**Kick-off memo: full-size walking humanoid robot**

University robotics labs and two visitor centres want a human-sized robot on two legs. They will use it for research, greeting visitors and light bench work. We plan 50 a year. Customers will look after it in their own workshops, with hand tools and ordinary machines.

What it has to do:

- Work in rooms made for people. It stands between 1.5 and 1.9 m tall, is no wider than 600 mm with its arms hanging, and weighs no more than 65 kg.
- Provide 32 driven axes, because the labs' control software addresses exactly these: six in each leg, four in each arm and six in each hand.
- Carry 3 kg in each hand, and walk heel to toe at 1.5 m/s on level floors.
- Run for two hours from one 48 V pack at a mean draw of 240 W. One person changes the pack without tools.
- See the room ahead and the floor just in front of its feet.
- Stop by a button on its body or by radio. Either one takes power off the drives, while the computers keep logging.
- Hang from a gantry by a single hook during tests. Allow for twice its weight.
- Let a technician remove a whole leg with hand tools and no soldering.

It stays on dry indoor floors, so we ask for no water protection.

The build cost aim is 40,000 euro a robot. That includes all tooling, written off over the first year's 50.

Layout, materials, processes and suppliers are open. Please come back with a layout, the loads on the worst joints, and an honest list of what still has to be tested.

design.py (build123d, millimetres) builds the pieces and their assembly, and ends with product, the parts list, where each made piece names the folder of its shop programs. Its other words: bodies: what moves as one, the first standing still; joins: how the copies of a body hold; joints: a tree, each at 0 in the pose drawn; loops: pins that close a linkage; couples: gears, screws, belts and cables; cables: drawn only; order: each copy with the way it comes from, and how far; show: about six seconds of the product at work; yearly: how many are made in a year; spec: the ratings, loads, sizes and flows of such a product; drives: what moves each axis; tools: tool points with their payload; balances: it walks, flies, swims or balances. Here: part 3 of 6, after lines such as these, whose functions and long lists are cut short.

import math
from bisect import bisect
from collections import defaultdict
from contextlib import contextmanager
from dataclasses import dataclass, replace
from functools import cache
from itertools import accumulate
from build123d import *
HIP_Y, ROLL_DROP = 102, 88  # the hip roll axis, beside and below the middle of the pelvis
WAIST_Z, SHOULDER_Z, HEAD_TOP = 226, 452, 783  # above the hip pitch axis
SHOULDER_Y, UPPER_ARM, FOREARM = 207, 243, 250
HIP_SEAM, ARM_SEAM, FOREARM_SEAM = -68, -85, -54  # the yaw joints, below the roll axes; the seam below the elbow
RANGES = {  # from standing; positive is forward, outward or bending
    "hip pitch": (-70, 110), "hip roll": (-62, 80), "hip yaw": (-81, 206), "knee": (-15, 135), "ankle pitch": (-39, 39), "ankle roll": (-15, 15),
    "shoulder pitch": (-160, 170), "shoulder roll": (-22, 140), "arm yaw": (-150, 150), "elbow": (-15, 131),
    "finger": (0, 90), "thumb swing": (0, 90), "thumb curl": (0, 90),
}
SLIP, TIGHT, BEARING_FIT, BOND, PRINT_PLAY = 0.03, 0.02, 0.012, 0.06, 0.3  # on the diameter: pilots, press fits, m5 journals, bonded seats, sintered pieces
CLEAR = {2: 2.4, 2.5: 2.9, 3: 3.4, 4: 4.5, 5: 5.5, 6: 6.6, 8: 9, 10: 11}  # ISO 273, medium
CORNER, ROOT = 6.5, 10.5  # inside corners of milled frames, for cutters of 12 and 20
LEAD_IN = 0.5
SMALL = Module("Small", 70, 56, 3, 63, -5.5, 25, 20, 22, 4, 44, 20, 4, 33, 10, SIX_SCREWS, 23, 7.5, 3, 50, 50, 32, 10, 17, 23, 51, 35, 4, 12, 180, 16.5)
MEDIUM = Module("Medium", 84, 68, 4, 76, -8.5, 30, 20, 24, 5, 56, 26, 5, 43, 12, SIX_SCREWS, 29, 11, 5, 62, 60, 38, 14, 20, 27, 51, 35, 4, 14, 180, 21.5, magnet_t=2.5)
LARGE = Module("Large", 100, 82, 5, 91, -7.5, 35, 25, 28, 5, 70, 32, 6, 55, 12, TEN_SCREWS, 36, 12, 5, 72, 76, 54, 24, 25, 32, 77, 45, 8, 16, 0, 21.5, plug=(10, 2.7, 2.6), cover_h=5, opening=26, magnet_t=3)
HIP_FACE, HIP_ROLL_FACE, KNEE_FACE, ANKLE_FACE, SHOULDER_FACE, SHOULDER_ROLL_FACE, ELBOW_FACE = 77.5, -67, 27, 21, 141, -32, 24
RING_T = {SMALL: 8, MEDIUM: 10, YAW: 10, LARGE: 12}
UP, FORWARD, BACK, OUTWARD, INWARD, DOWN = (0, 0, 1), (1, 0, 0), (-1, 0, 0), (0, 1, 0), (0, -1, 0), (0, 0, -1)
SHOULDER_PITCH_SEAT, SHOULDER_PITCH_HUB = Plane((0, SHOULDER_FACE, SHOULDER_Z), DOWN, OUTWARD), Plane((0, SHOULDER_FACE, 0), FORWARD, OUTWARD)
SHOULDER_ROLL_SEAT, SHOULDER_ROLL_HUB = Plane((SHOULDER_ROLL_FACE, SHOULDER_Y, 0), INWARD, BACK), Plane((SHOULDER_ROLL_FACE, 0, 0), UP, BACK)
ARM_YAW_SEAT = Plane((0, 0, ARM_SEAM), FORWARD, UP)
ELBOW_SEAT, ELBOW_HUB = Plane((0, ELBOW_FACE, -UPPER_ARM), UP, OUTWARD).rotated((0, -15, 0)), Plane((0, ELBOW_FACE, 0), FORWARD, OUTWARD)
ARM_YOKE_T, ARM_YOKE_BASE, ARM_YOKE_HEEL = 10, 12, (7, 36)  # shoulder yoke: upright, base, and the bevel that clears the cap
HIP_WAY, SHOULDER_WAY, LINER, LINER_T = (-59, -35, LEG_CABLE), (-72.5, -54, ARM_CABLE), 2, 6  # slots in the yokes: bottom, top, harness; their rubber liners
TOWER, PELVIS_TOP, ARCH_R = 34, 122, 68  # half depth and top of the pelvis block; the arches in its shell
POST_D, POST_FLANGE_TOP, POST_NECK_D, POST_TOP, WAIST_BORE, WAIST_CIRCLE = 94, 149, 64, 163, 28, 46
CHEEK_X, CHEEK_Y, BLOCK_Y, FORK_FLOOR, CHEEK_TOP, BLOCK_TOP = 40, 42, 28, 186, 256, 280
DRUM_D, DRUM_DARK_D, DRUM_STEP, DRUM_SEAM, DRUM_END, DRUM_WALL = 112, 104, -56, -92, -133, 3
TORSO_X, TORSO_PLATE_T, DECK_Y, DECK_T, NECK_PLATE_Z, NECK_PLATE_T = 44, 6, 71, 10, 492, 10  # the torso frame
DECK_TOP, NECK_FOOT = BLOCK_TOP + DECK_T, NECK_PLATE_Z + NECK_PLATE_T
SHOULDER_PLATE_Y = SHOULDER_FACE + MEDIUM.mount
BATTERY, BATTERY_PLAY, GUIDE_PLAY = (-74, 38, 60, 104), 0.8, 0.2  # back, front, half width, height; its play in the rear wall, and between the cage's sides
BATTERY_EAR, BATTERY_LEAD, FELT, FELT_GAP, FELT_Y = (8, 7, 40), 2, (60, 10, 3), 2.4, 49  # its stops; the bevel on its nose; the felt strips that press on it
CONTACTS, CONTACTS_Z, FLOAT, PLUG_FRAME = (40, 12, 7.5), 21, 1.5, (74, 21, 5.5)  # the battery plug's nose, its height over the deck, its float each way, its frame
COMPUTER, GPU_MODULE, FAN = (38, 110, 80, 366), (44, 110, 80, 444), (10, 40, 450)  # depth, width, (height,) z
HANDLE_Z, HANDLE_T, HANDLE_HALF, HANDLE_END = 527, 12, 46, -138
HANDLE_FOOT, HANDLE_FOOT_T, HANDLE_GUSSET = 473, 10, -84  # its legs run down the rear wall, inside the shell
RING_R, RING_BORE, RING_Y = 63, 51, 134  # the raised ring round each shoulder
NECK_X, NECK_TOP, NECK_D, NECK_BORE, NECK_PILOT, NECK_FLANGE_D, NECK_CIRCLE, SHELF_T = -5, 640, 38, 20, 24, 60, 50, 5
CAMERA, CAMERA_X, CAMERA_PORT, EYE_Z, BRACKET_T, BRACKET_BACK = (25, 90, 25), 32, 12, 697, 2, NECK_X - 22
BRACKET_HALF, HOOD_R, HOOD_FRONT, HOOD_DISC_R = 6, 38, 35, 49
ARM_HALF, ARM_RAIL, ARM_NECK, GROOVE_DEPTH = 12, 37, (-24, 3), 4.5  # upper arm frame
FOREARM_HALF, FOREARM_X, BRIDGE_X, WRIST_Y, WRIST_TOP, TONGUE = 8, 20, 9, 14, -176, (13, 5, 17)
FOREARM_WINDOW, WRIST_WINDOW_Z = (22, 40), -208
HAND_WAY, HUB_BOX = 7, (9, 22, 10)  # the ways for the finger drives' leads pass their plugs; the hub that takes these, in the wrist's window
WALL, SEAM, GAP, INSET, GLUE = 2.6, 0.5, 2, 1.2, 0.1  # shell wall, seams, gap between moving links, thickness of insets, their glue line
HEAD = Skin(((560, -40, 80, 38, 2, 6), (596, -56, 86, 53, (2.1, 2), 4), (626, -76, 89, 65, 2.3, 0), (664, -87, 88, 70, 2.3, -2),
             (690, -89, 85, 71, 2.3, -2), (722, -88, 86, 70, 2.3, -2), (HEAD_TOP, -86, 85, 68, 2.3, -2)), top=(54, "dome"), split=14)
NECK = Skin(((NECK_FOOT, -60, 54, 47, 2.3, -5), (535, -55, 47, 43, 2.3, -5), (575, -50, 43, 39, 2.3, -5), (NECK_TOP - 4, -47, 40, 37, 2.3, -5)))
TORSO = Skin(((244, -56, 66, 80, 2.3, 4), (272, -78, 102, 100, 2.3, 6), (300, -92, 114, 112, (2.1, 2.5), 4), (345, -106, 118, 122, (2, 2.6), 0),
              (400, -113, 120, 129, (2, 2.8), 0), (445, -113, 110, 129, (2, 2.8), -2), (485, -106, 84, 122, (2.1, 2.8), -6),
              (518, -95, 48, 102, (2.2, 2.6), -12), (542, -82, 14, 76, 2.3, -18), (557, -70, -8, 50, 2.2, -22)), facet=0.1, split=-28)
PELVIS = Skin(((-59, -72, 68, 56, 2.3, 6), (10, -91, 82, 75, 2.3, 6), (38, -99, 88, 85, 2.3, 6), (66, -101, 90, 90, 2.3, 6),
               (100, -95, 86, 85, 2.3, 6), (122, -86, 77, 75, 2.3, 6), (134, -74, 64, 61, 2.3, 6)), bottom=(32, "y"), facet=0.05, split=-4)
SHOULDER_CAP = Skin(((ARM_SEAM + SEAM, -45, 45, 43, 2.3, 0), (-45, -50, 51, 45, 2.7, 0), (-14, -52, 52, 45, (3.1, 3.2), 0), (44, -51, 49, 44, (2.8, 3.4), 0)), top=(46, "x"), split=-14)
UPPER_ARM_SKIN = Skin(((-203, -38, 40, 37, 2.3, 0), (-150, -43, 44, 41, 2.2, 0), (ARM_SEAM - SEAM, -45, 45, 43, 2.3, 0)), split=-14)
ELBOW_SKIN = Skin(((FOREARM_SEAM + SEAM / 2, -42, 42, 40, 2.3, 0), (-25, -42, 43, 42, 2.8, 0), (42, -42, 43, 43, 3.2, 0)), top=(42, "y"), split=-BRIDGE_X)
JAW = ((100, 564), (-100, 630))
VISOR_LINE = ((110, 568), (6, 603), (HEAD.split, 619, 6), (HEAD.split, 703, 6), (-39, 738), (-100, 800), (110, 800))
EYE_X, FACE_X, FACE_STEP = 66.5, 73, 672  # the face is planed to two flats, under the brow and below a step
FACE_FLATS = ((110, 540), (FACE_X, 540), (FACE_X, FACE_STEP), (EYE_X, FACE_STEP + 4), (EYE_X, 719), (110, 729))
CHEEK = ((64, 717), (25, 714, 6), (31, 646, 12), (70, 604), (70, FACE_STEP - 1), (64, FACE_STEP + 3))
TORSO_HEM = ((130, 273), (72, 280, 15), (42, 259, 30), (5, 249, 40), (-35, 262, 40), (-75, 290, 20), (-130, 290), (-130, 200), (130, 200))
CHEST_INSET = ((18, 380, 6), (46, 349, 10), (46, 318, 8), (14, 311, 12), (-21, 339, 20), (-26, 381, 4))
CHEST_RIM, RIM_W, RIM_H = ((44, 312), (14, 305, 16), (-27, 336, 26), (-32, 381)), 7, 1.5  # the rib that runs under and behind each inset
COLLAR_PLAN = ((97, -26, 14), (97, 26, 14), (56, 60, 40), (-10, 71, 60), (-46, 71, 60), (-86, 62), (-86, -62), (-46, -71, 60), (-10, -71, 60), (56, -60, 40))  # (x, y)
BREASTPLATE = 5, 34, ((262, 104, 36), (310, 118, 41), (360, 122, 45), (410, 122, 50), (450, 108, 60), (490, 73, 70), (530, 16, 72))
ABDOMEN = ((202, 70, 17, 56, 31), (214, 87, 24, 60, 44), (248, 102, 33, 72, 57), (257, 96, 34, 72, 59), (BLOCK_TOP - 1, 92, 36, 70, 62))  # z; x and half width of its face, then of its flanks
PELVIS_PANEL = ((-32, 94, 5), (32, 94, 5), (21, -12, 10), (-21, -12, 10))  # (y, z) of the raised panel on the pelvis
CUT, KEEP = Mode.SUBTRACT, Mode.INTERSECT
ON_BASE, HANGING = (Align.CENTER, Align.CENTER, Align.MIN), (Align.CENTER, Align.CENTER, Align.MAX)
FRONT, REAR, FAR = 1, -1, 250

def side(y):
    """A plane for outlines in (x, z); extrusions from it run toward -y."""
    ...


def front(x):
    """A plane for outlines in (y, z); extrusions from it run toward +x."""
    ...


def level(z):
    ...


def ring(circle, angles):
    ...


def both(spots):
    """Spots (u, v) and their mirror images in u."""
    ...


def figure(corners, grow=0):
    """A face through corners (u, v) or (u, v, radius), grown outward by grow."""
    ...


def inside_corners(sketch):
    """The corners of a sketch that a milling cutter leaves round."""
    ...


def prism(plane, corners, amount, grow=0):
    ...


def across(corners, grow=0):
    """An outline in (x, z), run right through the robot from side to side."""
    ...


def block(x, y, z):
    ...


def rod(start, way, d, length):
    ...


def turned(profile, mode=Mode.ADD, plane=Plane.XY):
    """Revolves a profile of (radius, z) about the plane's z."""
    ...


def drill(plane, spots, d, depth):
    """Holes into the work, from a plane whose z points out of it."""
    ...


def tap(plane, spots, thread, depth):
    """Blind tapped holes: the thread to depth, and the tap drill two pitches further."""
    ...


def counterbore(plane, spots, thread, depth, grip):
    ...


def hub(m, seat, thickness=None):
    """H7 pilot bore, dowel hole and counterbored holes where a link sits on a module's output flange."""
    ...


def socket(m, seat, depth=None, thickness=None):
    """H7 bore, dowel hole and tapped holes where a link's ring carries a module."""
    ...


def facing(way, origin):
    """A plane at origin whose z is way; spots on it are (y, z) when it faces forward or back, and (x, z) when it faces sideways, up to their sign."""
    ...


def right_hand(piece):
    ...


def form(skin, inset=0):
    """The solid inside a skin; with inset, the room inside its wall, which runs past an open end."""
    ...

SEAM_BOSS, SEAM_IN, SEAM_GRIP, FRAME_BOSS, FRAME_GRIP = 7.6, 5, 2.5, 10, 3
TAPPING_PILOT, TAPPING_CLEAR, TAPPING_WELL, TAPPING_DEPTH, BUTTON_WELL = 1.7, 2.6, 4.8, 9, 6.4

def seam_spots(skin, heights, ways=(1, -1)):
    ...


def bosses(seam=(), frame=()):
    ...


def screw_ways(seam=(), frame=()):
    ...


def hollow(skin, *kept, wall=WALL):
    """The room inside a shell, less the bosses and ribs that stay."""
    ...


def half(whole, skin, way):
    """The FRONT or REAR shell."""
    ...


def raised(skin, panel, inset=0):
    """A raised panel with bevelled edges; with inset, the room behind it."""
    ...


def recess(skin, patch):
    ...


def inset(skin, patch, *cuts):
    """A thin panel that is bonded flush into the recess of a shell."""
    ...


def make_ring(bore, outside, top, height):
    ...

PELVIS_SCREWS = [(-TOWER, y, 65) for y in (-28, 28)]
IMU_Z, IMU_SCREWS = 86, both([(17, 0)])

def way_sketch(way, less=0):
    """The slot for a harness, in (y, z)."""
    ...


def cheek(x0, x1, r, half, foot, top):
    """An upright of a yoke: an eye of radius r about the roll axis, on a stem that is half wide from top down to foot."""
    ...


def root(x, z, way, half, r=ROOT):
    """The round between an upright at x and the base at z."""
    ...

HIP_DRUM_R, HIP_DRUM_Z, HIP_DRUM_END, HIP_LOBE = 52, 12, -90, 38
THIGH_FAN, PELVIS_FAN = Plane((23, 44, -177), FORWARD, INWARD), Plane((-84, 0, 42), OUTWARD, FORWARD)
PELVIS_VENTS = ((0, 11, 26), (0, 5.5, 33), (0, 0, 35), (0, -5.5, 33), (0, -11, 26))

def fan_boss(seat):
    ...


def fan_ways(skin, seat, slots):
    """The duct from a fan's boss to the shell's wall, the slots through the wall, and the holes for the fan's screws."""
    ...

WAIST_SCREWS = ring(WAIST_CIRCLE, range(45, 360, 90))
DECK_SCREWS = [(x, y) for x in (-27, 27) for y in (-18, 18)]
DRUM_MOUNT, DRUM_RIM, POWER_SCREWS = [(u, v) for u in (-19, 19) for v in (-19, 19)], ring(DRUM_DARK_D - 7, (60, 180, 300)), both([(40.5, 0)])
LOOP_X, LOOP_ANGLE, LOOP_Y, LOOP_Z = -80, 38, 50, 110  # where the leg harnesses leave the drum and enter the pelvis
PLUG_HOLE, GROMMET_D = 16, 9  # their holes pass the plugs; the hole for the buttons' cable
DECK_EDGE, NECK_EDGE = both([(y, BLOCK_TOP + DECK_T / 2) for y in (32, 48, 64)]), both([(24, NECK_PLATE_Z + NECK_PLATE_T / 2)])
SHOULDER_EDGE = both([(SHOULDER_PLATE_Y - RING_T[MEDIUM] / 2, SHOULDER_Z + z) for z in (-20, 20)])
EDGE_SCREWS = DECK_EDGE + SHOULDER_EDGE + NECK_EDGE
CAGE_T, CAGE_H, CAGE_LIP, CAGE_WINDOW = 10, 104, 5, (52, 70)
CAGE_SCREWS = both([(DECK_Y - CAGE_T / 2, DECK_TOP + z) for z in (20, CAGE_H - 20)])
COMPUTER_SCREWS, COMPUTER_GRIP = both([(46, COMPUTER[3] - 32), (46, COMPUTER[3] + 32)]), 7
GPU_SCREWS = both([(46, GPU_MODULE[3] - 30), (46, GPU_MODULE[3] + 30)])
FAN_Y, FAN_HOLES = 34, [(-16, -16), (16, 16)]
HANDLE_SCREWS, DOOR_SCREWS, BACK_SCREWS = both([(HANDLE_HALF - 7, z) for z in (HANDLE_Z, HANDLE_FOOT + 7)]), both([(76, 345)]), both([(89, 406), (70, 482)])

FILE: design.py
CHEST_SEAM = seam_spots(TORSO, [290, 368, 534])
ABDOMEN_SCREWS, ABDOMEN_GRIP = both([(19, 262)]), 22
COLLAR_POSTS, NECK_POSTS = [(-22, -56), (-22, 56)], [(NECK_X, -37), (NECK_X, 37)]
NECK_SCREWS, HEAD_SCREWS = [(NECK_X + u, v) for u, v in ring(NECK_CIRCLE, range(45, 360, 90))], [(NECK_X + u, v) for u, v in ring(NECK_D - 8, (60, 180, 300))]
STOP_Z, SPEAKER = 484, (16, 346, 104, 30, 6)  # the speakers: x, z, y of their faces, diameter, depth


def make_waist_post():
    bore, neck, flange = 10, POST_NECK_D / 2, POST_D / 2
    pilot = (WAIST_BORE - SLIP) / 2
    with BuildPart() as post:
        turned([(bore, POST_TOP + 3), (pilot - LEAD_IN, POST_TOP + 3), (pilot, POST_TOP + 3 - LEAD_IN), (pilot, POST_TOP), (neck, POST_TOP), (neck, POST_FLANGE_TOP),
                (flange - 1, POST_FLANGE_TOP), (flange, POST_FLANGE_TOP - 1), (flange, PELVIS_TOP), (pilot, PELVIS_TOP), (pilot, PELVIS_TOP - 3 + LEAD_IN),
                (pilot - LEAD_IN, PELVIS_TOP - 3), (bore, PELVIS_TOP - 3)])
        drill(level(POST_TOP), WAIST_SCREWS, CLEAR[8], POST_TOP - PELVIS_TOP)
    return post.part


def make_waist_fork():
    with BuildPart() as fork:
        extrude(side(CHEEK_Y) * figure([(-29, POST_TOP), (29, POST_TOP), (CHEEK_X, 182), (CHEEK_X, CHEEK_TOP, 20), (-CHEEK_X, CHEEK_TOP, 20), (-CHEEK_X, 182)]), 2 * CHEEK_Y)
        inner = BLOCK_Y + 0.05
        extrude(front(-CHEEK_X) * figure([(-29, POST_TOP), (29, POST_TOP), (CHEEK_Y, 182), (CHEEK_Y, CHEEK_TOP), (inner, CHEEK_TOP), (inner, FORK_FLOOR, CORNER),
                                          (-inner, FORK_FLOOR, CORNER), (-inner, CHEEK_TOP), (-CHEEK_Y, CHEEK_TOP), (-CHEEK_Y, 182)]), 2 * CHEEK_X, mode=KEEP)
        drill(level(FORK_FLOOR), [(0, 0)], WAIST_BORE, FORK_FLOOR - POST_TOP)
        drill(level(FORK_FLOOR + CORNER), WAIST_SCREWS, CLEAR[8], FAR)
        drill(level(FORK_FLOOR + CORNER), WAIST_SCREWS, 14, CORNER + 8.5)
        for way in (1, -1):
            drill(facing((0, way, 0), (0, way * CHEEK_Y, WAIST_Z)), [(0, 0)], CLEAR[10], CHEEK_Y - BLOCK_Y)
            drill(facing((0, way, 0), (0, way * CHEEK_Y, WAIST_Z)), [(0, 0)], 24, 8)
    return fork.part


def make_waist_block():
    """Stands on the fork's floor between its cheeks; carries the torso on top and the drum behind."""
    with BuildPart() as waist:
        extrude(front(-CHEEK_X) * figure([(7 - BLOCK_Y, FORK_FLOOR), (BLOCK_Y - 7, FORK_FLOOR), (BLOCK_Y, FORK_FLOOR + 7), (BLOCK_Y, BLOCK_TOP), (-BLOCK_Y, BLOCK_TOP),
                                          (-BLOCK_Y, FORK_FLOOR + 7)]), 2 * CHEEK_X)
        drill(facing(BACK, (-CHEEK_X, 0, WAIST_Z)), [(0, 0)], WAIST_BORE, 2 * CHEEK_X)
        drill(level(BLOCK_TOP), [(0, 0)], WAIST_BORE, BLOCK_TOP - FORK_FLOOR)
        drill(facing(OUTWARD, (0, BLOCK_Y, WAIST_Z)), [(0, 0)], 10, 2 * BLOCK_Y)
        tap(level(BLOCK_TOP), DECK_SCREWS, 6, 12)
        tap(facing(BACK, (-CHEEK_X, 0, WAIST_Z)), DRUM_MOUNT, 5, 10)
        drill(facing(BACK, (-CHEEK_X, 0, 0)), ABDOMEN_SCREWS, CLEAR[3], 2 * CHEEK_X)
        drill(facing(BACK, (-CHEEK_X, 0, 0)), ABDOMEN_SCREWS, 7, 2 * CHEEK_X - ABDOMEN_GRIP)
    return waist.part


DRUM_AXIS, POWER_FACE = Plane((0, 0, WAIST_Z), UP, BACK), DRUM_STEP - 9


def loop_outlet(way):
    y, z = ring(DRUM_DARK_D, [way * LOOP_ANGLE - 90])[0]
    return Plane((LOOP_X, y, WAIST_Z + z), z_dir=(0, y, z))


def make_drum_housing():
    """The dark part of the drum behind the waist, which holds the power unit."""
    r, nose, step, end, pilot = DRUM_DARK_D / 2, 38, -DRUM_STEP, -DRUM_SEAM, (WAIST_BORE - SLIP) / 2
    with BuildPart() as drum:
        turned([(11, CHEEK_X - 2), (pilot - LEAD_IN, CHEEK_X - 2), (pilot, CHEEK_X - 2 + LEAD_IN), (pilot, CHEEK_X), (BLOCK_Y, CHEEK_X), (BLOCK_Y, CHEEK_X + 1), (nose, CHEEK_X + 1), (nose, step), (r - 2, step),
                (r, step + 2), (r, end), (r - 7, end), (r - 7, step + 6), (nose - 5, step + 6), (nose - 5, CHEEK_X + 7), (11, CHEEK_X + 7)], plane=DRUM_AXIS)
        drill(DRUM_AXIS.offset(CHEEK_X + 7), DRUM_MOUNT, CLEAR[5], 7)
        drill(DRUM_AXIS.offset(step + 6), POWER_SCREWS, 4, 6)
        tap(DRUM_AXIS.offset(end), DRUM_RIM, 3, 9)
        for way in (1, -1):
            drill(loop_outlet(way), [(0, 0)], PLUG_HOLE, 9)
    return drum.part


def make_grommet(hole, bore, wall):
    neck, inside, under = hole / 2, bore / 2 + 0.1, -wall - hole / 20
    with BuildPart() as grommet:
        turned([(inside, 2), (neck + 2, 2, 1.2), (neck + 2, 0), (neck, 0), (neck, under), (neck + 0.5, under), (neck - 0.5, under - 2), (inside, under - 2)])
    return grommet.part


def make_drum_cap():
    r, start, end = DRUM_D / 2, -DRUM_SEAM, -DRUM_END
    with BuildPart() as cap:
        turned([(0, end), (r, end, 6), (r, start), (r - DRUM_WALL, start), (r - DRUM_WALL, end - DRUM_WALL, 3), (0, end - DRUM_WALL)], plane=DRUM_AXIS)
        with Locations(DRUM_AXIS.offset(start)), Locations(*DRUM_RIM):
            Cylinder(5.5, end - start - 2, align=ON_BASE)
        drill(DRUM_AXIS.offset(start + FRAME_GRIP), DRUM_RIM, CLEAR[3], FRAME_GRIP)
        drill(DRUM_AXIS.offset(end), DRUM_RIM, BUTTON_WELL, end - start - FRAME_GRIP)
        with BuildSketch(DRUM_AXIS.offset(end)), GridLocations(9, 0, 5, 1):  # vents
            SlotOverall(54, 3, rotation=90)
        extrude(amount=-DRUM_WALL, mode=CUT)
    return cap.part


def make_power_unit():
    floor = 6 - DRUM_STEP
    with BuildPart() as unit:
        with BuildSketch(DRUM_AXIS.offset(floor)):
            Circle(44.5)
            Circle(12, mode=CUT)
        extrude(amount=3)
        with BuildSketch(DRUM_AXIS.offset(floor + 3)):
            RectangleRounded(56, 62, 6)
        extrude(amount=50)
        with BuildSketch(DRUM_AXIS.offset(floor + 53)), GridLocations(24, 24, 2, 2):  # a fuse for each limb, under the drum's cap
            Rectangle(12, 16)
        extrude(amount=8)
        drill(DRUM_AXIS.offset(floor + 3), POWER_SCREWS, CLEAR[4], 3)
    return unit.part


def edge_holes(spots):
    """Tapped holes in the front and back edge of a plate that stands between the torso's two walls."""
    for way in (1, -1):
        for y, z in spots:
            tap(facing((way, 0, 0), (way * TORSO_X, y, z)), [(0, 0)], 4, 9.5)


def make_battery_deck():
    with BuildPart() as deck:
        with BuildSketch(level(DECK_TOP)):
            Rectangle(2 * TORSO_X, 2 * DECK_Y)
        extrude(amount=-DECK_T)
        counterbore(level(DECK_TOP), DECK_SCREWS, 6, DECK_T, 3.5)
        drill(level(DECK_TOP), [(0, 0)], WAIST_BORE, DECK_T)
        with BuildSketch(level(DECK_TOP)):  # the stop button's and the arms' cables run in this channel
            SlotOverall(2 * DECK_Y + 20, 14, rotation=90)
        extrude(amount=-7, mode=CUT)
        edge_holes(DECK_EDGE)
    return deck.part


def make_cage_side():
    """Stands on the deck and ties the torso's two walls together; its face guides the battery, and its lip holds it down."""
    guide, under, edge = BATTERY[2] + GUIDE_PLAY, DECK_TOP + BATTERY[3] + FELT_GAP, FELT_Y - FELT[1] / 2
    with BuildPart() as cage:
        extrude(front(-TORSO_X) * figure([(guide, DECK_TOP), (DECK_Y, DECK_TOP), (DECK_Y, under + CAGE_LIP), (edge, under + CAGE_LIP), (edge, under), (guide, under)]), 2 * TORSO_X)
        with BuildSketch(side(DECK_Y)), Locations((0, DECK_TOP + CAGE_H / 2)):
            RectangleRounded(*CAGE_WINDOW, CORNER)
        extrude(amount=DECK_Y - guide, mode=CUT)
        edge_holes(CAGE_SCREWS[::2])
    return cage.part


def make_shoulder_plate():
    with BuildPart() as plate:
        with BuildSketch(side(SHOULDER_PLATE_Y)) as profile, Locations((0, SHOULDER_Z)):
            Circle(MEDIUM.flange_d / 2)
            Rectangle(2 * TORSO_X, 52)
            fillet(inside_corners(profile.sketch_local), CORNER)
        extrude(amount=RING_T[MEDIUM])
        socket(MEDIUM, SHOULDER_PITCH_SEAT)
        edge_holes(SHOULDER_EDGE[::2])
    return plate.part


def make_neck_plate():
    with BuildPart() as plate:
        extrude(level(NECK_FOOT) * figure([(TORSO_X, -44), (TORSO_X, 44), (-10, 63, 10), (-TORSO_X, 63, 10), (-TORSO_X, -63, 10), (-10, -63, 10)]), -NECK_PLATE_T)
        drill(level(NECK_FOOT), [(NECK_X, 0)], NECK_PILOT, NECK_PLATE_T)
        drill(level(NECK_FOOT), NECK_SCREWS, 4, NECK_PLATE_T)
        drill(level(NECK_FOOT), COLLAR_POSTS + NECK_POSTS, CLEAR[3], NECK_PLATE_T)
        edge_holes(NECK_EDGE)
    return plate.part


def torso_wall_sketch(rear):
    """The front or rear wall of the torso frame, in (y, z)."""
    top = [(SHOULDER_PLATE_Y, SHOULDER_Z + 28, 4), (80, NECK_PLATE_Z), (52, NECK_FOOT)] + ([(52, HANDLE_Z + 9, 6)] if rear else [])
    edge = [(DECK_Y + 2, BLOCK_TOP, 6), (82, 345), (SHOULDER_PLATE_Y, SHOULDER_Z - 30, 10)] + top
    with BuildSketch() as wall:
        add(figure(edge + [(-c[0], *c[1:]) for c in reversed(edge)]))
        with Locations(*EDGE_SCREWS, *CAGE_SCREWS):
            Circle(CLEAR[4] / 2, mode=CUT)
        if rear:
            add(figure([(way * (BATTERY[2] + BATTERY_PLAY), DECK_TOP + high * (BATTERY[3] + BATTERY_PLAY)) for way, high in ((-1, 0), (1, 0), (1, 1), (-1, 1))]), mode=CUT)
            holes = [(both([(FAN_Y, FAN[2])]), 38), (HANDLE_SCREWS, CLEAR[6]), (BACK_SCREWS + fan_screws(), 3), (DOOR_SCREWS, CLINCH_D), ([(0, STOP_Z)], GROMMET_D)]
        else:
            holes = [(COMPUTER_SCREWS, 3), (GPU_SCREWS + BATTERY_PLUG_SCREWS, CLEAR[3]), ([(0, GPU_MODULE[3])], 16), ([(0, BATTERY_PLUG_SCREWS[0][1])], 22)]
        for spots, d in holes:
            with Locations(*spots):
                Circle(d / 2, mode=CUT)
    return wall.sketch


def fan_screws():
    return [(y + u, FAN[2] + v) for y in (-FAN_Y, FAN_Y) for u, v in FAN_HOLES]


def make_torso_wall(rear):
    with BuildPart() as wall:
        extrude(front(-TORSO_X - TORSO_PLATE_T if rear else TORSO_X) * torso_wall_sketch(rear), TORSO_PLATE_T)
    return wall.part


def make_handle():
    """The robot hangs on this from a gantry; each leg is a gusset with two screws."""
    wall, inner, under, top = -TORSO_X - TORSO_PLATE_T, HANDLE_HALF - 14, HANDLE_Z - HANDLE_T / 2, HANDLE_Z + HANDLE_T / 2
    foot = wall - HANDLE_FOOT_T
    with BuildPart() as handle:
        extrude(level(HANDLE_FOOT) * figure([(wall, -HANDLE_HALF), (wall, -inner), (HANDLE_END + 14, -inner, 8), (HANDLE_END + 14, inner, 8), (wall, inner),
                                             (wall, HANDLE_HALF), (HANDLE_END, HANDLE_HALF, 14), (HANDLE_END, -HANDLE_HALF, 14)]), top - HANDLE_FOOT)
        add(across([(foot, HANDLE_FOOT - 1), (foot, HANDLE_FOOT + 22, ROOT), (HANDLE_GUSSET, under, ROOT), (-FAR, under), (-FAR, HANDLE_FOOT - 1)]), mode=CUT)
        tap(facing(FORWARD, (wall, 0, 0)), HANDLE_SCREWS[:2], 6, 14)
        drill(facing(FORWARD, (wall, 0, 0)), HANDLE_SCREWS[2:], 6, HANDLE_FOOT_T)
    return handle.part


def make_battery():
    """Slides in on the deck until its ears meet the rear wall, with its nose still clear of the plug's frame."""
    (back, nose, half_width, height), (ear_t, ear_out, ear_h), wall = BATTERY, BATTERY_EAR, -TORSO_X - TORSO_PLATE_T
    mouth = front(nose).shift_origin((nose, 0, DECK_TOP + CONTACTS_Z))
    with BuildPart() as battery:
        with BuildSketch(front(back)), Locations((0, DECK_TOP + height / 2)):
            RectangleRounded(2 * half_width, height, 5)
        extrude(amount=nose - back)
        chamfer(battery.faces().sort_by(Axis.X)[-1].edges(), BATTERY_LEAD)
        with BuildSketch(front(wall)), Locations((0, DECK_TOP + height / 2)):
            Rectangle(2 * (half_width + ear_out), ear_h)
        extrude(amount=-ear_t)
        with BuildSketch(mouth):  # its contacts
            Rectangle(CONTACTS[0] + 2 * GUIDE_PLAY, CONTACTS[1] + 2 * GUIDE_PLAY)
        extrude(amount=-CONTACTS[2] - 0.5, mode=CUT)
        chamfer(battery.faces().sort_by(Axis.X)[-1].inner_wires()[0].edges(), 1)
        add(block((back, back + 10), (-30, 30), (DECK_TOP + 70, DECK_TOP + 86)), mode=CUT)  # finger grip
    return battery.part


def make_battery_pad():
    """Drawn as cut; it is squeezed by a fifth, under a lip of the cage or on a rib of the door."""
    with BuildPart() as pad:
        Box(*FELT, align=ON_BASE)
    return pad.part


BATTERY_PLUG_SCREWS, PLUG_SEAT, PLUG_FLANGE = both([(32, DECK_TOP + CONTACTS_Z)]), facing(BACK, (TORSO_X, 0, DECK_TOP + CONTACTS_Z)), (49, 2.8)


def make_battery_plug():
    """Floats in its frame, and so follows the pack's socket without locating the pack."""
    width, height, length = CONTACTS
    with BuildPart() as plug:
        with BuildSketch(PLUG_SEAT):
            Rectangle(width, height)
        extrude(amount=TORSO_X - BATTERY[1] + length)
        chamfer(plug.faces().sort_by(Axis.X)[0].edges(), FLOAT)
        with BuildSketch(PLUG_SEAT):
            Rectangle(PLUG_FLANGE[0], height)
        extrude(amount=PLUG_FLANGE[1])
    return plug.part


def make_battery_plug_frame():
    width, height, thickness = PLUG_FRAME
    with BuildPart() as frame:
        with BuildSketch(PLUG_SEAT):
            RectangleRounded(width, height, 2)
            Rectangle(CONTACTS[0] + 2 * FLOAT, CONTACTS[1] + 2 * FLOAT, mode=CUT)
        extrude(amount=thickness)
        with BuildSketch(PLUG_SEAT):
            Rectangle(PLUG_FLANGE[0] + 2 * FLOAT, CONTACTS[1] + 2 * FLOAT)
        extrude(amount=PLUG_FLANGE[1] + GUIDE_PLAY, mode=CUT)
        drill(facing(FORWARD, (TORSO_X, 0, 0)), BATTERY_PLUG_SCREWS, 3, thickness)
    return frame.part


def make_computer():
    depth, width, height, z = COMPUTER
    wall = TORSO_X + TORSO_PLATE_T
    with BuildPart() as computer:
        with BuildSketch(front(wall)), Locations((0, z)):
            RectangleRounded(width, height, 5)
        extrude(amount=depth)
        with BuildSketch(front(wall + depth)), Locations((0, z)), GridLocations(8, 0, 9, 1):
            Rectangle(4.5, height)
        extrude(amount=-10, mode=CUT)
        drill(facing(FORWARD, (wall + depth, 0, 0)), COMPUTER_SCREWS, CLEAR[3], depth)
        drill(facing(FORWARD, (wall + depth, 0, 0)), COMPUTER_SCREWS, 7, depth - COMPUTER_GRIP)
    return computer.part


def make_gpu_module():
    depth, width, height, z = GPU_MODULE
    with BuildPart() as module:
        with BuildSketch(front(TORSO_X - depth)), Locations((0, z)):
            RectangleRounded(width, height, 4)
        extrude(amount=depth)
        with BuildSketch(front(TORSO_X - depth)), Locations((0, z)), GridLocations(0, 8, 1, 9):
            Rectangle(width, 4.5)
        extrude(amount=14, mode=CUT)
        drill(facing(FORWARD, (TORSO_X, 0, 0)), GPU_SCREWS, 3, 8)
    return module.part


def make_fan():
    depth, size, _ = FAN
    with BuildPart() as fan:
        with BuildSketch():
            RectangleRounded(size, size, 3)
            Circle(size / 2 - 1.5, mode=CUT)
            Circle(9)
            with PolarLocations(0, 3):
                Rectangle(size - 2, 2)
        extrude(amount=depth)
        drill(level(depth), [(u, v) for u in (-16, 16) for v in (-16, 16)], CLEAR[3], depth)
    return fan.part


def make_imu():
    with BuildPart() as imu:
        Box(42, 24, 3, align=ON_BASE)
        Box(26, 24, 12, align=ON_BASE)
        drill(level(3), IMU_SCREWS, CLEAR[3], 3)
    return imu.part


def make_speaker():
    d, depth = SPEAKER[3:]
    with BuildPart() as speaker:
        turned([(0, -2), (d / 2 - 3, 0), (d / 2, 0), (d / 2, -2.5), (8, -4), (8, -depth), (0, -depth)])
    return speaker.part


def make_stop_button():
    """16 mm mushroom button; z = 0 is the panel's face."""
    with BuildPart() as button:
        turned([(0, 20), (13, 20, 4), (13, 12), (6, 12), (6, 4), (10, 4), (10, 0), (8, 0), (8, -BUTTON_DEPTH), (0, -BUTTON_DEPTH)])
    return button.part


def make_button_nut():
    return make_ring(16, 22, 0, 4)


def make_power_button():
    """16 mm flush push button; z = 0 is the panel's face."""
    with BuildPart() as button:
        turned([(0, 1.5), (6, 1.5), (6, 2), (8, 2), (9, 1), (9, 0), (8, 0), (8, -BUTTON_DEPTH), (0, -BUTTON_DEPTH)])
    return button.part


def make_clinch_nut():
    with BuildPart() as nut:
        turned([(2, -0.9), (CLINCH_D / 2, -0.9), (CLINCH_D / 2, 0), (3.95, 0), (3.95, 2), (2, 2)])
    return nut.part


def make_thumb_screw():
    length = DOOR_SCREW
    with BuildPart() as screw:
        turned([(0, -length), (1.5, -length), (2, 0.5 - length), (2, 0), (4, 0), (4, 6), (8, 6, 0.4), (8, 9.5, 0.4), (0, 9.5)])
    return screw.part


BUTTONS, BUTTON_DEPTH = {"Stop button": ((-104, 0, STOP_Z), 28), "Power button": ((-101, 38, STOP_Z), 20)}, 28  # middle of each panel, and its recess
DOOR = ((-82, 270), (82, 270), (82, 302), (98, 324, 10), (98, 366, 10), (82, 400, 10), (-82, 400, 10), (-98, 366, 10), (-98, 324, 10), (-82, 302))
DOOR_SCREW, DOOR_GRIP, DOOR_DISH, CLINCH_D = 40, 31, 34, 5.4  # its two thumb screws, what they clamp, room for the fingers; holes for their nuts
DOOR_RIBS = [Plane((BATTERY[0] - FELT_GAP, way * FELT_Y, DECK_TOP + BATTERY[3] / 2), UP, FORWARD) for way in (1, -1)]


def shoulder_rings(inset):
    r, y = RING_R - inset, RING_Y - inset
    with BuildPart() as rings:
        turned([(0, y), (r - 5, y, 4), (r + 4, y - 40), (0, y - 40)], plane=Plane((0, 0, SHOULDER_Z), UP, OUTWARD))
    return rings.part, right_hand(rings.part)


def collar_patch(grow=0):
    return prism(level(455), COLLAR_PLAN, 120, grow)


def chest_patch(way, grow=0):
    return prism(side(160 if way > 0 else -60), CHEST_INSET, 100, grow)


def chest_rims():
    with BuildSketch() as rib:
        add(figure(CHEST_RIM + ((44, 381),), RIM_W))
        add(figure(CHEST_RIM + ((44, 381),)), mode=CUT)
        add(figure([(-FAR, 0), (36, 0), (36, 378), (-FAR, 378)]), mode=KEEP)
    return (Solid.extrude(side(FAR) * rib.face(), Vector(INWARD) * 2 * FAR) & form(TORSO, -RIM_H)).solids()


def speaker_holes(way):
    x, z = SPEAKER[:2]
    return [rod((x + u, way * SPEAKER[2], z + v), (0, way, 0), 2, 40) for u, v in [(0, 0), *ring(12, range(0, 360, 60))]]

@cache
def torso_shell():
    wall, plate = 3, -TORSO_X - TORSO_PLATE_T
    x, z, y, d, _ = SPEAKER
    frame, door = ([(plate, *spot) for spot in spots] for spots in (BACK_SCREWS, DOOR_SCREWS))
    dishes = [Vector(spot) - Vector(DOOR_GRIP, 0, 0) for spot in door]
    pads = [Solid.extrude(rib * Face.make_rect(*FELT[:2]), Vector(BACK) * FAR) for rib in DOOR_RIBS]  # keep the battery in
    seats = [rod((x, way * y, z), (0, way, 0), d + 2, 40) for way in (1, -1)] + [rod(spot + Vector(WALL, 0, 0), BACK, DOOR_DISH + 2 * WALL, 40) for spot in dishes]
    panels = [(Vector(spot), Vector(spot) + Vector(wall, 0, 0), d) for spot, d in BUTTONS.values()]
    seats += [rod(inside, BACK, d + 2 * wall, 30) for _, inside, d in panels]
    with BuildPart() as shell:
        add([form(TORSO), raised(TORSO, BREASTPLATE), *shoulder_rings(0), *chest_rims()])
        add(form(TORSO, wall).fuse(raised(TORSO, BREASTPLATE, wall), *shoulder_rings(wall)).cut(*bosses(CHEST_SEAM, frame + door), *pads, *seats, block((-FAR, FAR), (-FAR, FAR), (554, 600))), mode=CUT)
        add([across(TORSO_HEM), collar_patch(), rod((0, -FAR, SHOULDER_Z), OUTWARD, 2 * RING_BORE, 2 * FAR)], mode=CUT)
        add([recess(TORSO, chest_patch(way)) for way in (1, -1)] + [rod((x, way * y, z), (0, way, 0), d - 8, 40) for way in (1, -1)], mode=CUT)
        add(block((-FAR, -60), (-HANDLE_HALF - 1, HANDLE_HALF + 1), (HANDLE_Z - HANDLE_T / 2 - 1, 600)), mode=CUT)
        add([cut for face, inside, d in panels for cut in (rod(face, BACK, d, 30), rod(inside, BACK, 16 + PRINT_PLAY, 30), rod(inside, FORWARD, 25, 9))], mode=CUT)
        add([rod(spot, BACK, CLEAR[4], DOOR_GRIP + 1) for spot in door] + [rod(spot, BACK, DOOR_DISH, 40) for spot in dishes], mode=CUT)
        add([block((-FAR, -80), (way * FAN_Y - 20, way * FAN_Y + 20), (FAN[2] + k * 8 - 2, FAN[2] + k * 8 + 1)) for way in (1, -1) for k in range(-3, 2)], mode=CUT)  # vents
        add(screw_ways(CHEST_SEAM, frame), mode=CUT)
    return shell.part


def make_chest_shell():
    return half(torso_shell(), TORSO, FRONT)


def make_back_shell():
    with BuildPart() as shell:
        add(half(torso_shell(), TORSO, REAR))
        add(prism(front(-FAR), DOOR, FAR - 40, PRINT_PLAY), mode=CUT)
    return shell.part


def make_battery_door():
    with BuildPart() as door:
        add(torso_shell())
        add(prism(front(-FAR), DOOR, FAR - TORSO_X - TORSO_PLATE_T), mode=KEEP)
    return door.part


@cache
def make_chest_inset():
    return inset(TORSO, chest_patch(1, -PRINT_PLAY), *speaker_holes(1))


def make_collar():
    with BuildPart() as collar:
        add([form(TORSO), raised(TORSO, BREASTPLATE)])
        add(collar_patch(-PRINT_PLAY), mode=KEEP)
        add(form(TORSO, 3).fuse(raised(TORSO, BREASTPLATE, 3)).cut(*(rod((x, y, NECK_FOOT), UP, 9, 80) for x, y in COLLAR_POSTS), block((-FAR, FAR), (-FAR, FAR), (554, 600))), mode=CUT)
        add([form(NECK, -0.5), block((-FAR, -60), (-HANDLE_HALF - 1, HANDLE_HALF + 1), (0, HANDLE_Z + HANDLE_T / 2 + 1))], mode=CUT)
        drill(Plane((0, 0, NECK_FOOT), FORWARD, DOWN), COLLAR_POSTS, 2.3, 11)
    return collar.part


def abdomen(wall=0):
    """A faceted shield; with wall, the room behind it."""
    sections = [level(z + wall * (z == ABDOMEN[0][0])) * figure([(0, -wide), (flank_x, -wide, 14), (face, -half_width, 9), (face, half_width, 9), (flank_x, wide, 14), (0, wide)], -1.4 * wall)
                for z, face, half_width, flank_x, wide in ABDOMEN]
    return Solid.make_loft([section.outer_wire() for section in sections], ruled=True)


def make_abdomen_plate():
    posts = [(CHEEK_X, y, z) for y, z in ABDOMEN_SCREWS]
    with BuildPart() as plate:
        add(abdomen())
        add(abdomen(WALL).cut(*(rod(spot, FORWARD, FRAME_BOSS, FAR) for spot in posts)), mode=CUT)
        add(across([(-40, 190), (56, 190), (56, 204), (CHEEK_X, 232), (CHEEK_X, 300), (-40, 300)]), mode=CUT)
        drill(Plane((CHEEK_X, 0, 0), OUTWARD, BACK), [(y, -z) for _, y, z in posts], 2.3, 11)
    return plate.part


PELVIS_SEAM = [(PELVIS.split, y, z) for y, z in both([(62, 88)])] + seam_spots(PELVIS, [122])


def hip_arch(way, grow=0):
    """The dish in the pelvis in which the hip turns."""
    clear = LARGE.flange_d / 2 + 2.5 + grow
    with BuildPart() as arch:
        turned([(0, 26), (clear, 26), (clear, 52 - grow / 2), (ARCH_R + grow, 58 - grow), (ARCH_R + 60 + grow, 85 - grow), (0, 120)], plane=Plane((0, 0, 0), UP, (0, way, 0)))
    return arch.part


def drum_room(way, grow=0):
    """Where the hip's drum comes to lie when the leg is right back."""
    room = rod((HIP_DRUM_END - GAP - grow, way * HIP_Y, HIP_DRUM_Z - ROLL_DROP), FORWARD, 2 * (HIP_DRUM_R + GAP + grow), 40 + 2 * grow)
    return Rot(0, -RANGES["hip pitch"][0], 0) * room


@cache
def pelvis_shell():
    roof = PELVIS.rows[-1][0] - WALL
    dishes = [hip_arch(way, WALL).cut(block((-FAR, FAR), (-48, 48), (-FAR, FAR))) for way in (1, -1)]
    with BuildPart() as shell:
        add([form(PELVIS), prism(front(20), PELVIS_PANEL, FAR) & Pos(2.5, 0, 0) * form(PELVIS)])
        add(hollow(PELVIS, block((-FAR, FAR), (-FAR, FAR), (roof, FAR)), *bosses(PELVIS_SEAM, PELVIS_SCREWS), fan_boss(PELVIS_FAN), *dishes, drum_room(1, WALL), drum_room(-1, WALL)), mode=CUT)
        add([hip_arch(1), hip_arch(-1), drum_room(1), drum_room(-1)], mode=CUT)
        add([rod((0, 0, PELVIS_TOP), UP, POST_D + 1, 30), *(rod((-40, way * LOOP_Y, LOOP_Z), BACK, PLUG_HOLE, 80) for way in (1, -1))], mode=CUT)
        add(screw_ways(PELVIS_SEAM, PELVIS_SCREWS), mode=CUT)
        add(fan_ways(PELVIS, PELVIS_FAN, PELVIS_VENTS), mode=CUT)
    return shell.part


@cache
def make_pelvis_shell(way):
    return half(pelvis_shell(), PELVIS, way)


# ================================================================ neck and head
VISOR_SEAM = seam_spots(HEAD, [655])
CAMERA_HOLES = both([(22.5, 0)])
CAMERA_SCREWS, CAMERA_PORTS = [(y, EYE_Z) for y, _ in CAMERA_HOLES], [(0, EYE_Z), (0, EYE_Z - 19)]
BRACKET_FOOT, BRACKET_TOP, BRACKET_W = NECK_TOP + SHELF_T, EYE_Z + 10, 56
# The second camera looks down through the face plate, at the hands and the floor ahead
TILT, TILT_FOOT, TILT_BEND, TILT_LEG, TILT_CAMERA = 30, 649.5, 660, 25, 13  # its bracket: angle, bottom, bend, length of its slope, the camera's place on that
TILT_SCREWS = both([(12, 654)])
TILT_SEAT = Plane((CAMERA_X + BRACKET_T, 0, TILT_BEND), OUTWARD, FORWARD).location * Rot(TILT, 0, 0) * Pos(0, TILT_CAMERA, 0)
CAMERA_FACES = [seat * Pos(0, 0, CAMERA[0]) for seat in (facing(FORWARD, (CAMERA_X, 0, EYE_Z)).location, TILT_SEAT)]
# Each camera looks through a flat pane. A hood with two webs and a foam gasket keep the light of its projector (the third lens) from its imagers
LENSES, SIGHTS, SIGHT_H, SIGHT_FLARE = (-32, -17, 8, 32), ((-39, -5.5), (-2.5, 18.5), (21.5, 39)), 12, 29  # along the camera; the three openings, their height and half the angle of view
GASKET, GASKET_GAP, LENS_HOOD_T, PANE_T, PANE_SEAT = (84, 18, 2), 1.4, 3, 2, 2
PANES = {"Visor window": (EYE_X, ((-42, 678, 3), (42, 678, 3), (42, 717, 3), (-42, 717, 3))),
         "Face plate": (FACE_X, ((-42, 670, 3), (42, 670, 3), (41, 632, 30), (16, 586, 8), (-16, 586, 8), (-41, 632, 30)))}  # x of the face; (y, z)


def make_neck_post():
    bore, tube, flange, pilot = NECK_BORE / 2, NECK_D / 2, NECK_FLANGE_D / 2, (NECK_PILOT - SLIP) / 2
    with BuildPart() as post:
        turned([(bore, NECK_TOP), (tube, NECK_TOP), (tube, NECK_FOOT + 5), (flange, NECK_FOOT + 5), (flange, NECK_FOOT), (pilot, NECK_FOOT),
                (pilot, NECK_FOOT - 2 + LEAD_IN), (pilot - LEAD_IN, NECK_FOOT - 2), (bore, NECK_FOOT - 2)], plane=Plane((NECK_X, 0, 0)))
        drill(level(NECK_FOOT + 5), NECK_SCREWS, CLEAR[4], 5)
        tap(level(NECK_TOP), HEAD_SCREWS, 3, 9)
    return post.part


def make_neck_cover():
    with BuildPart() as cover:
        add(form(NECK))
        add(hollow(NECK, *(block((x - 4.5, x + 4.5), sorted((y * 0.88, y * 2)), (0, NECK_FOOT + 14)) for x, y in NECK_POSTS), wall=2), mode=CUT)
        add(block((-FAR, 7 - TORSO_X), (-FAR, FAR), (0, HANDLE_Z + 10)), mode=CUT)
        drill(Plane((0, 0, NECK_FOOT), FORWARD, DOWN), NECK_POSTS, 2.3, 11)
    return cover.part


def sight(face, left, right, wall=0):
    """What a camera sees between two places along its face; with wall."""
    near, reach = SIGHT_H / 2 + wall, 50
    far = near + reach * math.tan(math.radians(SIGHT_FLARE))
    return face * prism(front(left), ((-near, GASKET_GAP), (near, GASKET_GAP), (far, GASKET_GAP + reach), (-far, GASKET_GAP + reach)), right - left)


@cache
def head_shell():
    shelf = block((-FAR, HEAD.split), (-FAR, FAR), (NECK_TOP, BRACKET_FOOT))
    chin = [*JAW, (-100, 500), (100, 500)]
    with BuildPart() as shell:
        add(form(HEAD))
        add(hollow(HEAD, across(chin, WALL), across(FACE_FLATS, PANE_T + PANE_SEAT), shelf, *bosses(VISOR_SEAM), *(sight(face, -GASKET[0] / 2, GASKET[0] / 2, LENS_HOOD_T) for face in CAMERA_FACES)), mode=CUT)
        add([across(chin), across(FACE_FLATS), form(NECK, -1)], mode=CUT)
        drill(level(BRACKET_FOOT), [(NECK_X, 0)], NECK_BORE, SHELF_T)
        drill(level(BRACKET_FOOT), HEAD_SCREWS, CLEAR[3], SHELF_T)
        add(screw_ways(VISOR_SEAM), mode=CUT)
    return shell.part


def make_head_shell():
    with BuildPart() as shell:
        add(head_shell())
        add(across(VISOR_LINE), mode=CUT)
    return shell.part


def cheek_patch(way, grow=0):
    return prism(side(0), CHEEK, -way * FAR, grow)


def make_visor():
    depth, width, height = CAMERA
    with BuildPart() as visor:
        add(head_shell())
        add(across(VISOR_LINE), mode=KEEP)
        add([recess(HEAD, cheek_patch(way)) for way in (1, -1)], mode=CUT)
        for x, corners in PANES.values():
            extrude(front(x) * figure(corners, PRINT_PLAY), amount=-PANE_T - GLUE, dir=FORWARD, mode=CUT)
        for face in CAMERA_FACES:
            add([sight(face, *span) for span in SIGHTS], mode=CUT)
            with BuildSketch(Plane(face).offset(GASKET_GAP)):
                SlotOverall(width + 2, height + 2)
            extrude(amount=-depth, mode=CUT)
    return visor.part


def make_pane(name):
    """Flat, in smoke-tinted cast acrylic that passes infrared."""
    x, corners = PANES[name]
    with BuildPart() as pane:
        extrude(front(x) * figure(corners), amount=-PANE_T, dir=FORWARD)
    return pane.part


def make_cheek():
    """The glossy side of the visor, with the seam that runs back from the step."""
    with BuildPart() as panel:
        add(inset(HEAD, cheek_patch(1, -PRINT_PLAY)))
        add(block((0, FAR), (0, FAR), (FACE_STEP - SEAM, FACE_STEP + SEAM)).cut(form(HEAD, INSET / 3)), mode=CUT)
    return panel.part


def make_camera_gasket():
    width, height, t = GASKET
    with BuildPart() as gasket:
        with BuildSketch():
            RectangleRounded(width, height, height / 2 - 1)
            for left, right in SIGHTS:
                with Locations(((left + right) / 2, 0)):
                    RectangleRounded(right - left, SIGHT_H, SIGHT_H / 2 - 1, mode=CUT)
        extrude(amount=-t)
    return gasket.part


def make_camera_bracket():
    upright, t = CAMERA_X - BRACKET_T, BRACKET_T
    with BuildPart() as bracket:
        extrude(side(BRACKET_W / 2) * figure([(BRACKET_BACK, BRACKET_FOOT), (CAMERA_X, BRACKET_FOOT, 2 * t), (CAMERA_X, BRACKET_TOP), (upright, BRACKET_TOP),
                                              (upright, BRACKET_FOOT + t, t), (BRACKET_BACK, BRACKET_FOOT + t)]), BRACKET_W)
        drill(level(BRACKET_FOOT + t), [(NECK_X, 0)], NECK_BORE, t)
        drill(level(BRACKET_FOOT + t), HEAD_SCREWS, CLEAR[3], t)
        drill(facing(FORWARD, (CAMERA_X, 0, 0)), CAMERA_SCREWS + TILT_SCREWS, CLEAR[3], t)
        drill(facing(FORWARD, (CAMERA_X, 0, 0)), CAMERA_PORTS, CAMERA_PORT, t)
    return bracket.part


def make_tilt_bracket():
    t, face, lean = BRACKET_T, CAMERA_X + BRACKET_T, math.radians(TILT)
    tip_x, tip_z = face + TILT_LEG * math.sin(lean), TILT_BEND + TILT_LEG * math.cos(lean)
    with BuildPart() as bracket:
        extrude(side(BRACKET_W / 2) * figure([(CAMERA_X, TILT_FOOT), (face, TILT_FOOT), (face, TILT_BEND, t), (tip_x, tip_z), (tip_x - t * math.cos(lean), tip_z + t * math.sin(lean)),
                                              (CAMERA_X, TILT_BEND + t * math.tan(lean / 2), 2 * t)]), BRACKET_W)
        drill(facing(FORWARD, (face, 0, 0)), TILT_SCREWS, 3, t)
        drill(Plane(TILT_SEAT), CAMERA_HOLES, CLEAR[3], t)
        drill(Plane(TILT_SEAT), [(0, 0)], CAMERA_PORT, t)
    return bracket.part


def make_depth_camera():
    depth, width, height = CAMERA
    with BuildPart() as camera:
        with BuildSketch(front(CAMERA_X)), Locations((0, EYE_Z)):
            SlotOverall(width, height)
        extrude(amount=depth)
        drill(facing(FORWARD, (CAMERA_X + depth, 0, EYE_Z)), [(y, 0) for y in LENSES], 9, 1)
        drill(facing(BACK, (CAMERA_X, 0, 0)), CAMERA_SCREWS, 3, 5.5)
    return camera.part


# ================================================================ arms
HOOD_Y = 164
ARM_YOKE_BACK = SHOULDER_ROLL_FACE - ARM_YOKE_T
SHOULDER_CAP_SCREWS = [(ARM_YOKE_BACK, y, -42) for y in (-8, 8)]
UPPER_ARM_SCREWS = [(-ARM_RAIL, 0, -130), (ARM_NECK[0], 0, -192)]
FOREARM_SCREWS = [(-FOREARM_X, 0, z) for z in (-80, -160)]
ELBOW_SCREWS, CONVERTER_SCREWS, WRIST_SCREWS = [(y, -47) for y in (-2, 20)], [(0, -94), (0, -146)], [(x, -FOREARM - 10) for x in (-7, 7)]


def make_shoulder_bracket():
    """From the pitch module's flange out to the ring of the roll module; the same on both sides."""
    r, outer = SMALL.flange_d / 2, SHOULDER_FACE + MEDIUM.hub_t
    with BuildPart() as bracket:
        with BuildSketch(front(-BRACKET_HALF)):
            add(figure([(SHOULDER_FACE, -r), (SHOULDER_Y, -r), (SHOULDER_Y, r), (SHOULDER_FACE, r)]))
            with Locations((SHOULDER_Y, 0)):
                Circle(r)
            add(figure([(outer, -20, CORNER), (173, -20, CORNER), (173, 20, CORNER), (outer, 20, CORNER)]), mode=CUT)
        extrude(amount=2 * BRACKET_HALF)
        with BuildSketch(side(outer)) as flange:
            Circle(MEDIUM.hub_r)
            Rectangle(2 * BRACKET_HALF, 2 * r)
            fillet(inside_corners(flange.sketch_local), CORNER)
        extrude(amount=MEDIUM.hub_t)
        hub(MEDIUM, SHOULDER_PITCH_HUB)
        socket(SMALL, SHOULDER_ROLL_SEAT, thickness=2 * BRACKET_HALF)
        for way in (1, -1):
            tap(Plane((0, HOOD_Y, way * r), z_dir=(0, 0, way)), [(0, 0)], 3, 9)
    return bracket.part


def hood_sketch(r):
    with BuildSketch() as hood:
        add(figure([(RING_Y + 1.5, -r), (SHOULDER_Y, -r), (SHOULDER_Y, r), (RING_Y + 1.5, r)]))
        with Locations((SHOULDER_Y, 0)):
            Circle(r)
    return hood.sketch


HOOD_SEAM = [(-14, RING_Y + 7.5, z) for z in (-42, 42)]


@cache
def shoulder_hood():
    """The dark cover of the shoulder's flange and roll module; the same on both sides."""
    rear, foot, axis = SHOULDER_ROLL_FACE + 1.5, RING_Y + 1.5, Plane((0, 0, 0), UP, OUTWARD)
    with BuildPart() as room:
        turned([(0, foot), (HOOD_DISC_R - WALL, foot), (HOOD_DISC_R - WALL, foot + 9.5), (HOOD_R, foot + 14), (0, foot + 14)], plane=axis)
        add(bosses(HOOD_SEAM), mode=CUT)
    with BuildPart() as hood:
        turned([(0, foot), (HOOD_DISC_R, foot), (HOOD_DISC_R, foot + 12, 5), (HOOD_R + 2, foot + 17), (0, foot + 17)], plane=axis)
        extrude(front(rear) * hood_sketch(HOOD_R), HOOD_FRONT - rear)
        add(room.part, mode=CUT)
        extrude(front(rear) * hood_sketch(SMALL.flange_d / 2 + PRINT_PLAY), HOOD_FRONT - rear - 2, mode=CUT)
        extrude(front(rear) * hood_sketch(SMALL.bolt_circle / 2 - 2), -4, mode=CUT)  # lets the module's nose pass
        add([rod((0, HOOD_Y, way * SMALL.flange_d / 2), (0, 0, way), FRAME_BOSS, 1) for way in (1, -1)])
        drill(level(HOOD_R), [(0, HOOD_Y)], CLEAR[3], 2 * HOOD_R)
        add(screw_ways(HOOD_SEAM), mode=CUT)
    return hood.part


def make_shoulder_hood(way):
    """The back of its disc is a piece of its own, so that the hood comes off with the arm in place."""
    with BuildPart() as hood:
        add(shoulder_hood())
        add(block((-FAR, HOOD_SEAM[0][0]), (0, RING_Y + 20), (-FAR, FAR)), mode=CUT if way == FRONT else KEEP)
    return hood.part


def make_shoulder_yoke():
    """An angle from the roll module's flange to the yaw module's, as wide as both hubs, with a slot for the harness."""
    r, top, (heel_x, heel_z) = SMALL.hub_r, ARM_SEAM + ARM_YOKE_BASE, ARM_YOKE_HEEL
    with BuildPart() as yoke:
        cheek(ARM_YOKE_BACK, SHOULDER_ROLL_FACE, r, r, ARM_SEAM, top)
        with BuildSketch(level(ARM_SEAM)):
            Circle(r)
            Rectangle(-ARM_YOKE_BACK, 2 * r, align=(Align.MAX, Align.CENTER))
        extrude(amount=ARM_YOKE_BASE)
        root(SHOULDER_ROLL_FACE, top, 1, r)
        add(across([(ARM_YOKE_BACK, ARM_SEAM), (ARM_YOKE_BACK + heel_x, ARM_SEAM), (ARM_YOKE_BACK, ARM_SEAM + heel_z)]), mode=CUT)
        hub(SMALL, SHOULDER_ROLL_HUB, ARM_YOKE_T)
        drill(SHOULDER_ROLL_HUB.offset(ARM_YOKE_T), [SMALL.drive_pin], SMALL.drive_pin_fit, ARM_YOKE_T)  # right through, so that it is reamed in one set-up with the pilot bore
        hub(SMALL, ARM_YAW_SEAT, ARM_YOKE_BASE)
        extrude(front(ARM_YOKE_BACK) * way_sketch(SHOULDER_WAY), ARM_YOKE_T + ROOT, mode=CUT)
        for spot in SHOULDER_CAP_SCREWS:
            drill(facing(BACK, spot), [(0, 0)], 3, ARM_YOKE_T)
    return yoke.part


@cache
def make_upper_arm_frame():
    top, back, nose = ARM_SEAM + SMALL.mount, *ARM_NECK
    under = top - RING_T[SMALL]
    with BuildPart() as frame:
        with BuildSketch(side(ARM_HALF)) as profile:
            add(figure([(-ARM_RAIL, top), (ARM_RAIL, top), (ARM_RAIL, -148, 10), (nose, -177), (nose, -UPPER_ARM), (back, -UPPER_ARM), (back, -180), (-ARM_RAIL, -148, 20)]))
            with Locations((0, -UPPER_ARM)):
                Circle(SMALL.flange_d / 2)
            fillet(inside_corners(profile.sketch_local), CORNER)
            add(figure([(-29, under, CORNER), (29, under, CORNER), (29, -143, CORNER), (1, -167, CORNER), (-19, -167, CORNER), (-29, -146, CORNER)]), mode=CUT)
        extrude(amount=2 * ARM_HALF)
        with BuildSketch(level(top)):
            Circle(SMALL.flange_d / 2)
            add(figure([(ARM_RAIL, -ARM_HALF), (ARM_RAIL, ARM_HALF), *ring(SMALL.flange_d, (45, 135)), (-ARM_RAIL, ARM_HALF), (-ARM_RAIL, -ARM_HALF), *ring(SMALL.flange_d, (225, 315))]))
        extrude(amount=-RING_T[SMALL])
        drill(ELBOW_SEAT, [(0, 0)], SMALL.flange_d + 5, -SMALL.mount)
        with BuildSketch(ELBOW_SEAT.offset(-ELBOW_FACE - ARM_HALF)), Locations((55, 0)):  # the harness enters the elbow in this groove
            SlotOverall(68, 7)
        extrude(amount=GROOVE_DEPTH, mode=CUT)
        socket(SMALL, ARM_YAW_SEAT, top + 144)
        socket(SMALL, ELBOW_SEAT, thickness=ARM_HALF + ELBOW_FACE + SMALL.mount)
        drill(facing(BACK, UPPER_ARM_SCREWS[0]), [(0, 0)], 3, ARM_RAIL - 28)
        tap(facing(BACK, UPPER_ARM_SCREWS[1]), [(0, 0)], 3, 9)
    return frame.part


def make_forearm_frame():
    """Elbow hub, bridge to the middle, beam, and the dark wrist with the tongue for the hand; the same on both sides."""
    outer, bridge, wrist = ELBOW_FACE + SMALL.hub_t, -37.5, 3 - FOREARM
    x, y, length = TONGUE
    edge = [(BRIDGE_X, bridge), (BRIDGE_X, -58, CORNER), (FOREARM_X, -70, CORNER), (FOREARM_X, wrist + 7), (x, wrist, CORNER), (x, -FOREARM - length)]
    with BuildPart() as frame:
        with BuildSketch(side(outer)) as arm:
            Circle(SMALL.hub_r)
            Rectangle(2 * BRIDGE_X, 53, align=(Align.CENTER, Align.MAX))
            fillet(inside_corners(arm.sketch_local), 2 * CORNER)
        extrude(amount=SMALL.hub_t)
        add(block((-BRIDGE_X, BRIDGE_X), (-FOREARM_HALF, outer), (-53, bridge)))
        extrude(side(FOREARM_HALF) * figure(edge + [(-c[0], *c[1:]) for c in reversed(edge)]), 2 * FOREARM_HALF)
        add(block((-FOREARM_X, FOREARM_X), (-WRIST_Y, WRIST_Y), (wrist + 7, WRIST_TOP)))
        add([block((-FAR, FAR), sorted((way * y, way * FAR)), (-2 * FAR, wrist)) for way in (1, -1)], mode=CUT)
        with BuildSketch(side(FAR)), Locations((0, -120), (0, WRIST_WINDOW_Z)):
            RectangleRounded(*FOREARM_WINDOW, CORNER)
        extrude(amount=2 * FAR, mode=CUT)
        hub(SMALL, ELBOW_HUB)
        drill(facing(FORWARD, (BRIDGE_X, 0, 0)), ELBOW_SCREWS, CLEAR[3], 2 * BRIDGE_X)
        drill(facing(OUTWARD, (0, FOREARM_HALF, 0)), CONVERTER_SCREWS, 3, 2 * FOREARM_HALF)
        drill(facing(OUTWARD, (0, y, 0)), WRIST_SCREWS, 4, 2 * y)
        drill(Plane((0, 0, -FOREARM - length), z_dir=DOWN), [(0, 0)], HAND_WAY, 40)  # the finger drives' leads
        for way in (1, -1):
            tap(facing((way, 0, 0), (way * FOREARM_X, 0, 0)), [spot[1:] for spot in FOREARM_SCREWS], 3, 9)
    return frame.part


def make_hand_controller():
    with BuildPart() as controller:
        add(block((-13, 13), (FOREARM_HALF, FOREARM_HALF + 3), (-150, -90)))
        add(block((-13, 13), (FOREARM_HALF, FOREARM_HALF + 13), (-141, -99)))
        drill(facing(OUTWARD, (0, FOREARM_HALF + 3, 0)), CONVERTER_SCREWS, CLEAR[3], 3)
    return controller.part


def make_servo_hub():
    """Under the wrist covers: the six drives of a hand plug in here."""
    (x, y, z), roof = HUB_BOX, WRIST_WINDOW_Z + FOREARM_WINDOW[1] / 2
    with BuildPart() as junction:
        add(block((-x / 2, x / 2), (-y / 2, y / 2), (roof - z, roof)))
        with BuildSketch(level(roof - z)), GridLocations(0, 3.5, 1, 6):
            Rectangle(5.6, 2.6)
        extrude(amount=4, mode=CUT)
    return junction.part


SHOULDER_CAP_SEAM = seam_spots(SHOULDER_CAP, [-30], [1]) + seam_spots(SHOULDER_CAP, [-78])

@cache
def shoulder_cap():
    rear, nose = SHOULDER_ROLL_FACE - 1, HOOD_FRONT + GAP
    with BuildPart() as cap:
        add(form(SHOULDER_CAP))
        add(hollow(SHOULDER_CAP, *bosses(SHOULDER_CAP_SEAM, SHOULDER_CAP_SCREWS)), mode=CUT)
        add([across([(rear, -22, 5), (nose, -22, 5), (nose, 80), (rear, 80)]), prism(side(0), [(rear, -73, 10), (nose, -73, 10), (nose, 80), (rear, 80)], 80)], mode=CUT)
        add(screw_ways(SHOULDER_CAP_SEAM, SHOULDER_CAP_SCREWS), mode=CUT)
    return cap.part


@cache
def make_shoulder_cap(way):
    return half(shoulder_cap(), SHOULDER_CAP, way)


UPPER_ARM_SEAM = seam_spots(UPPER_ARM_SKIN, [-128, -168])


@cache
def upper_arm_shell():
    # Closed on a flat slant at the elbow, where the fully bent forearm lies against it
    folded, slant = Pos(0, 0, -UPPER_ARM) * Rot(0, -RANGES["elbow"][1], 0), ELBOW_SKIN.rows[-1][2] + GAP
    neck = [block((-FAR, x), (-y, y), (-2 * FAR, 0)) for x, y in ((ARM_NECK[1] + 1, ARM_HALF + 1), (UPPER_ARM_SKIN.split + 4, FAR))]
    with BuildPart() as shell:
        add(form(UPPER_ARM_SKIN))
        add(hollow(UPPER_ARM_SKIN, (folded * block((0, slant + 2), (-FAR, FAR), (-FAR, 0))).cut(*neck), *bosses(UPPER_ARM_SEAM, UPPER_ARM_SCREWS)), mode=CUT)
        add([folded * block((-FAR, slant), (-FAR, FAR), (-FAR, 0)), rod((0, -FAR, -UPPER_ARM), OUTWARD, 2 * slant + 1, 2 * FAR)], mode=CUT)
        add(screw_ways(UPPER_ARM_SEAM, UPPER_ARM_SCREWS), mode=CUT)
    return shell.part
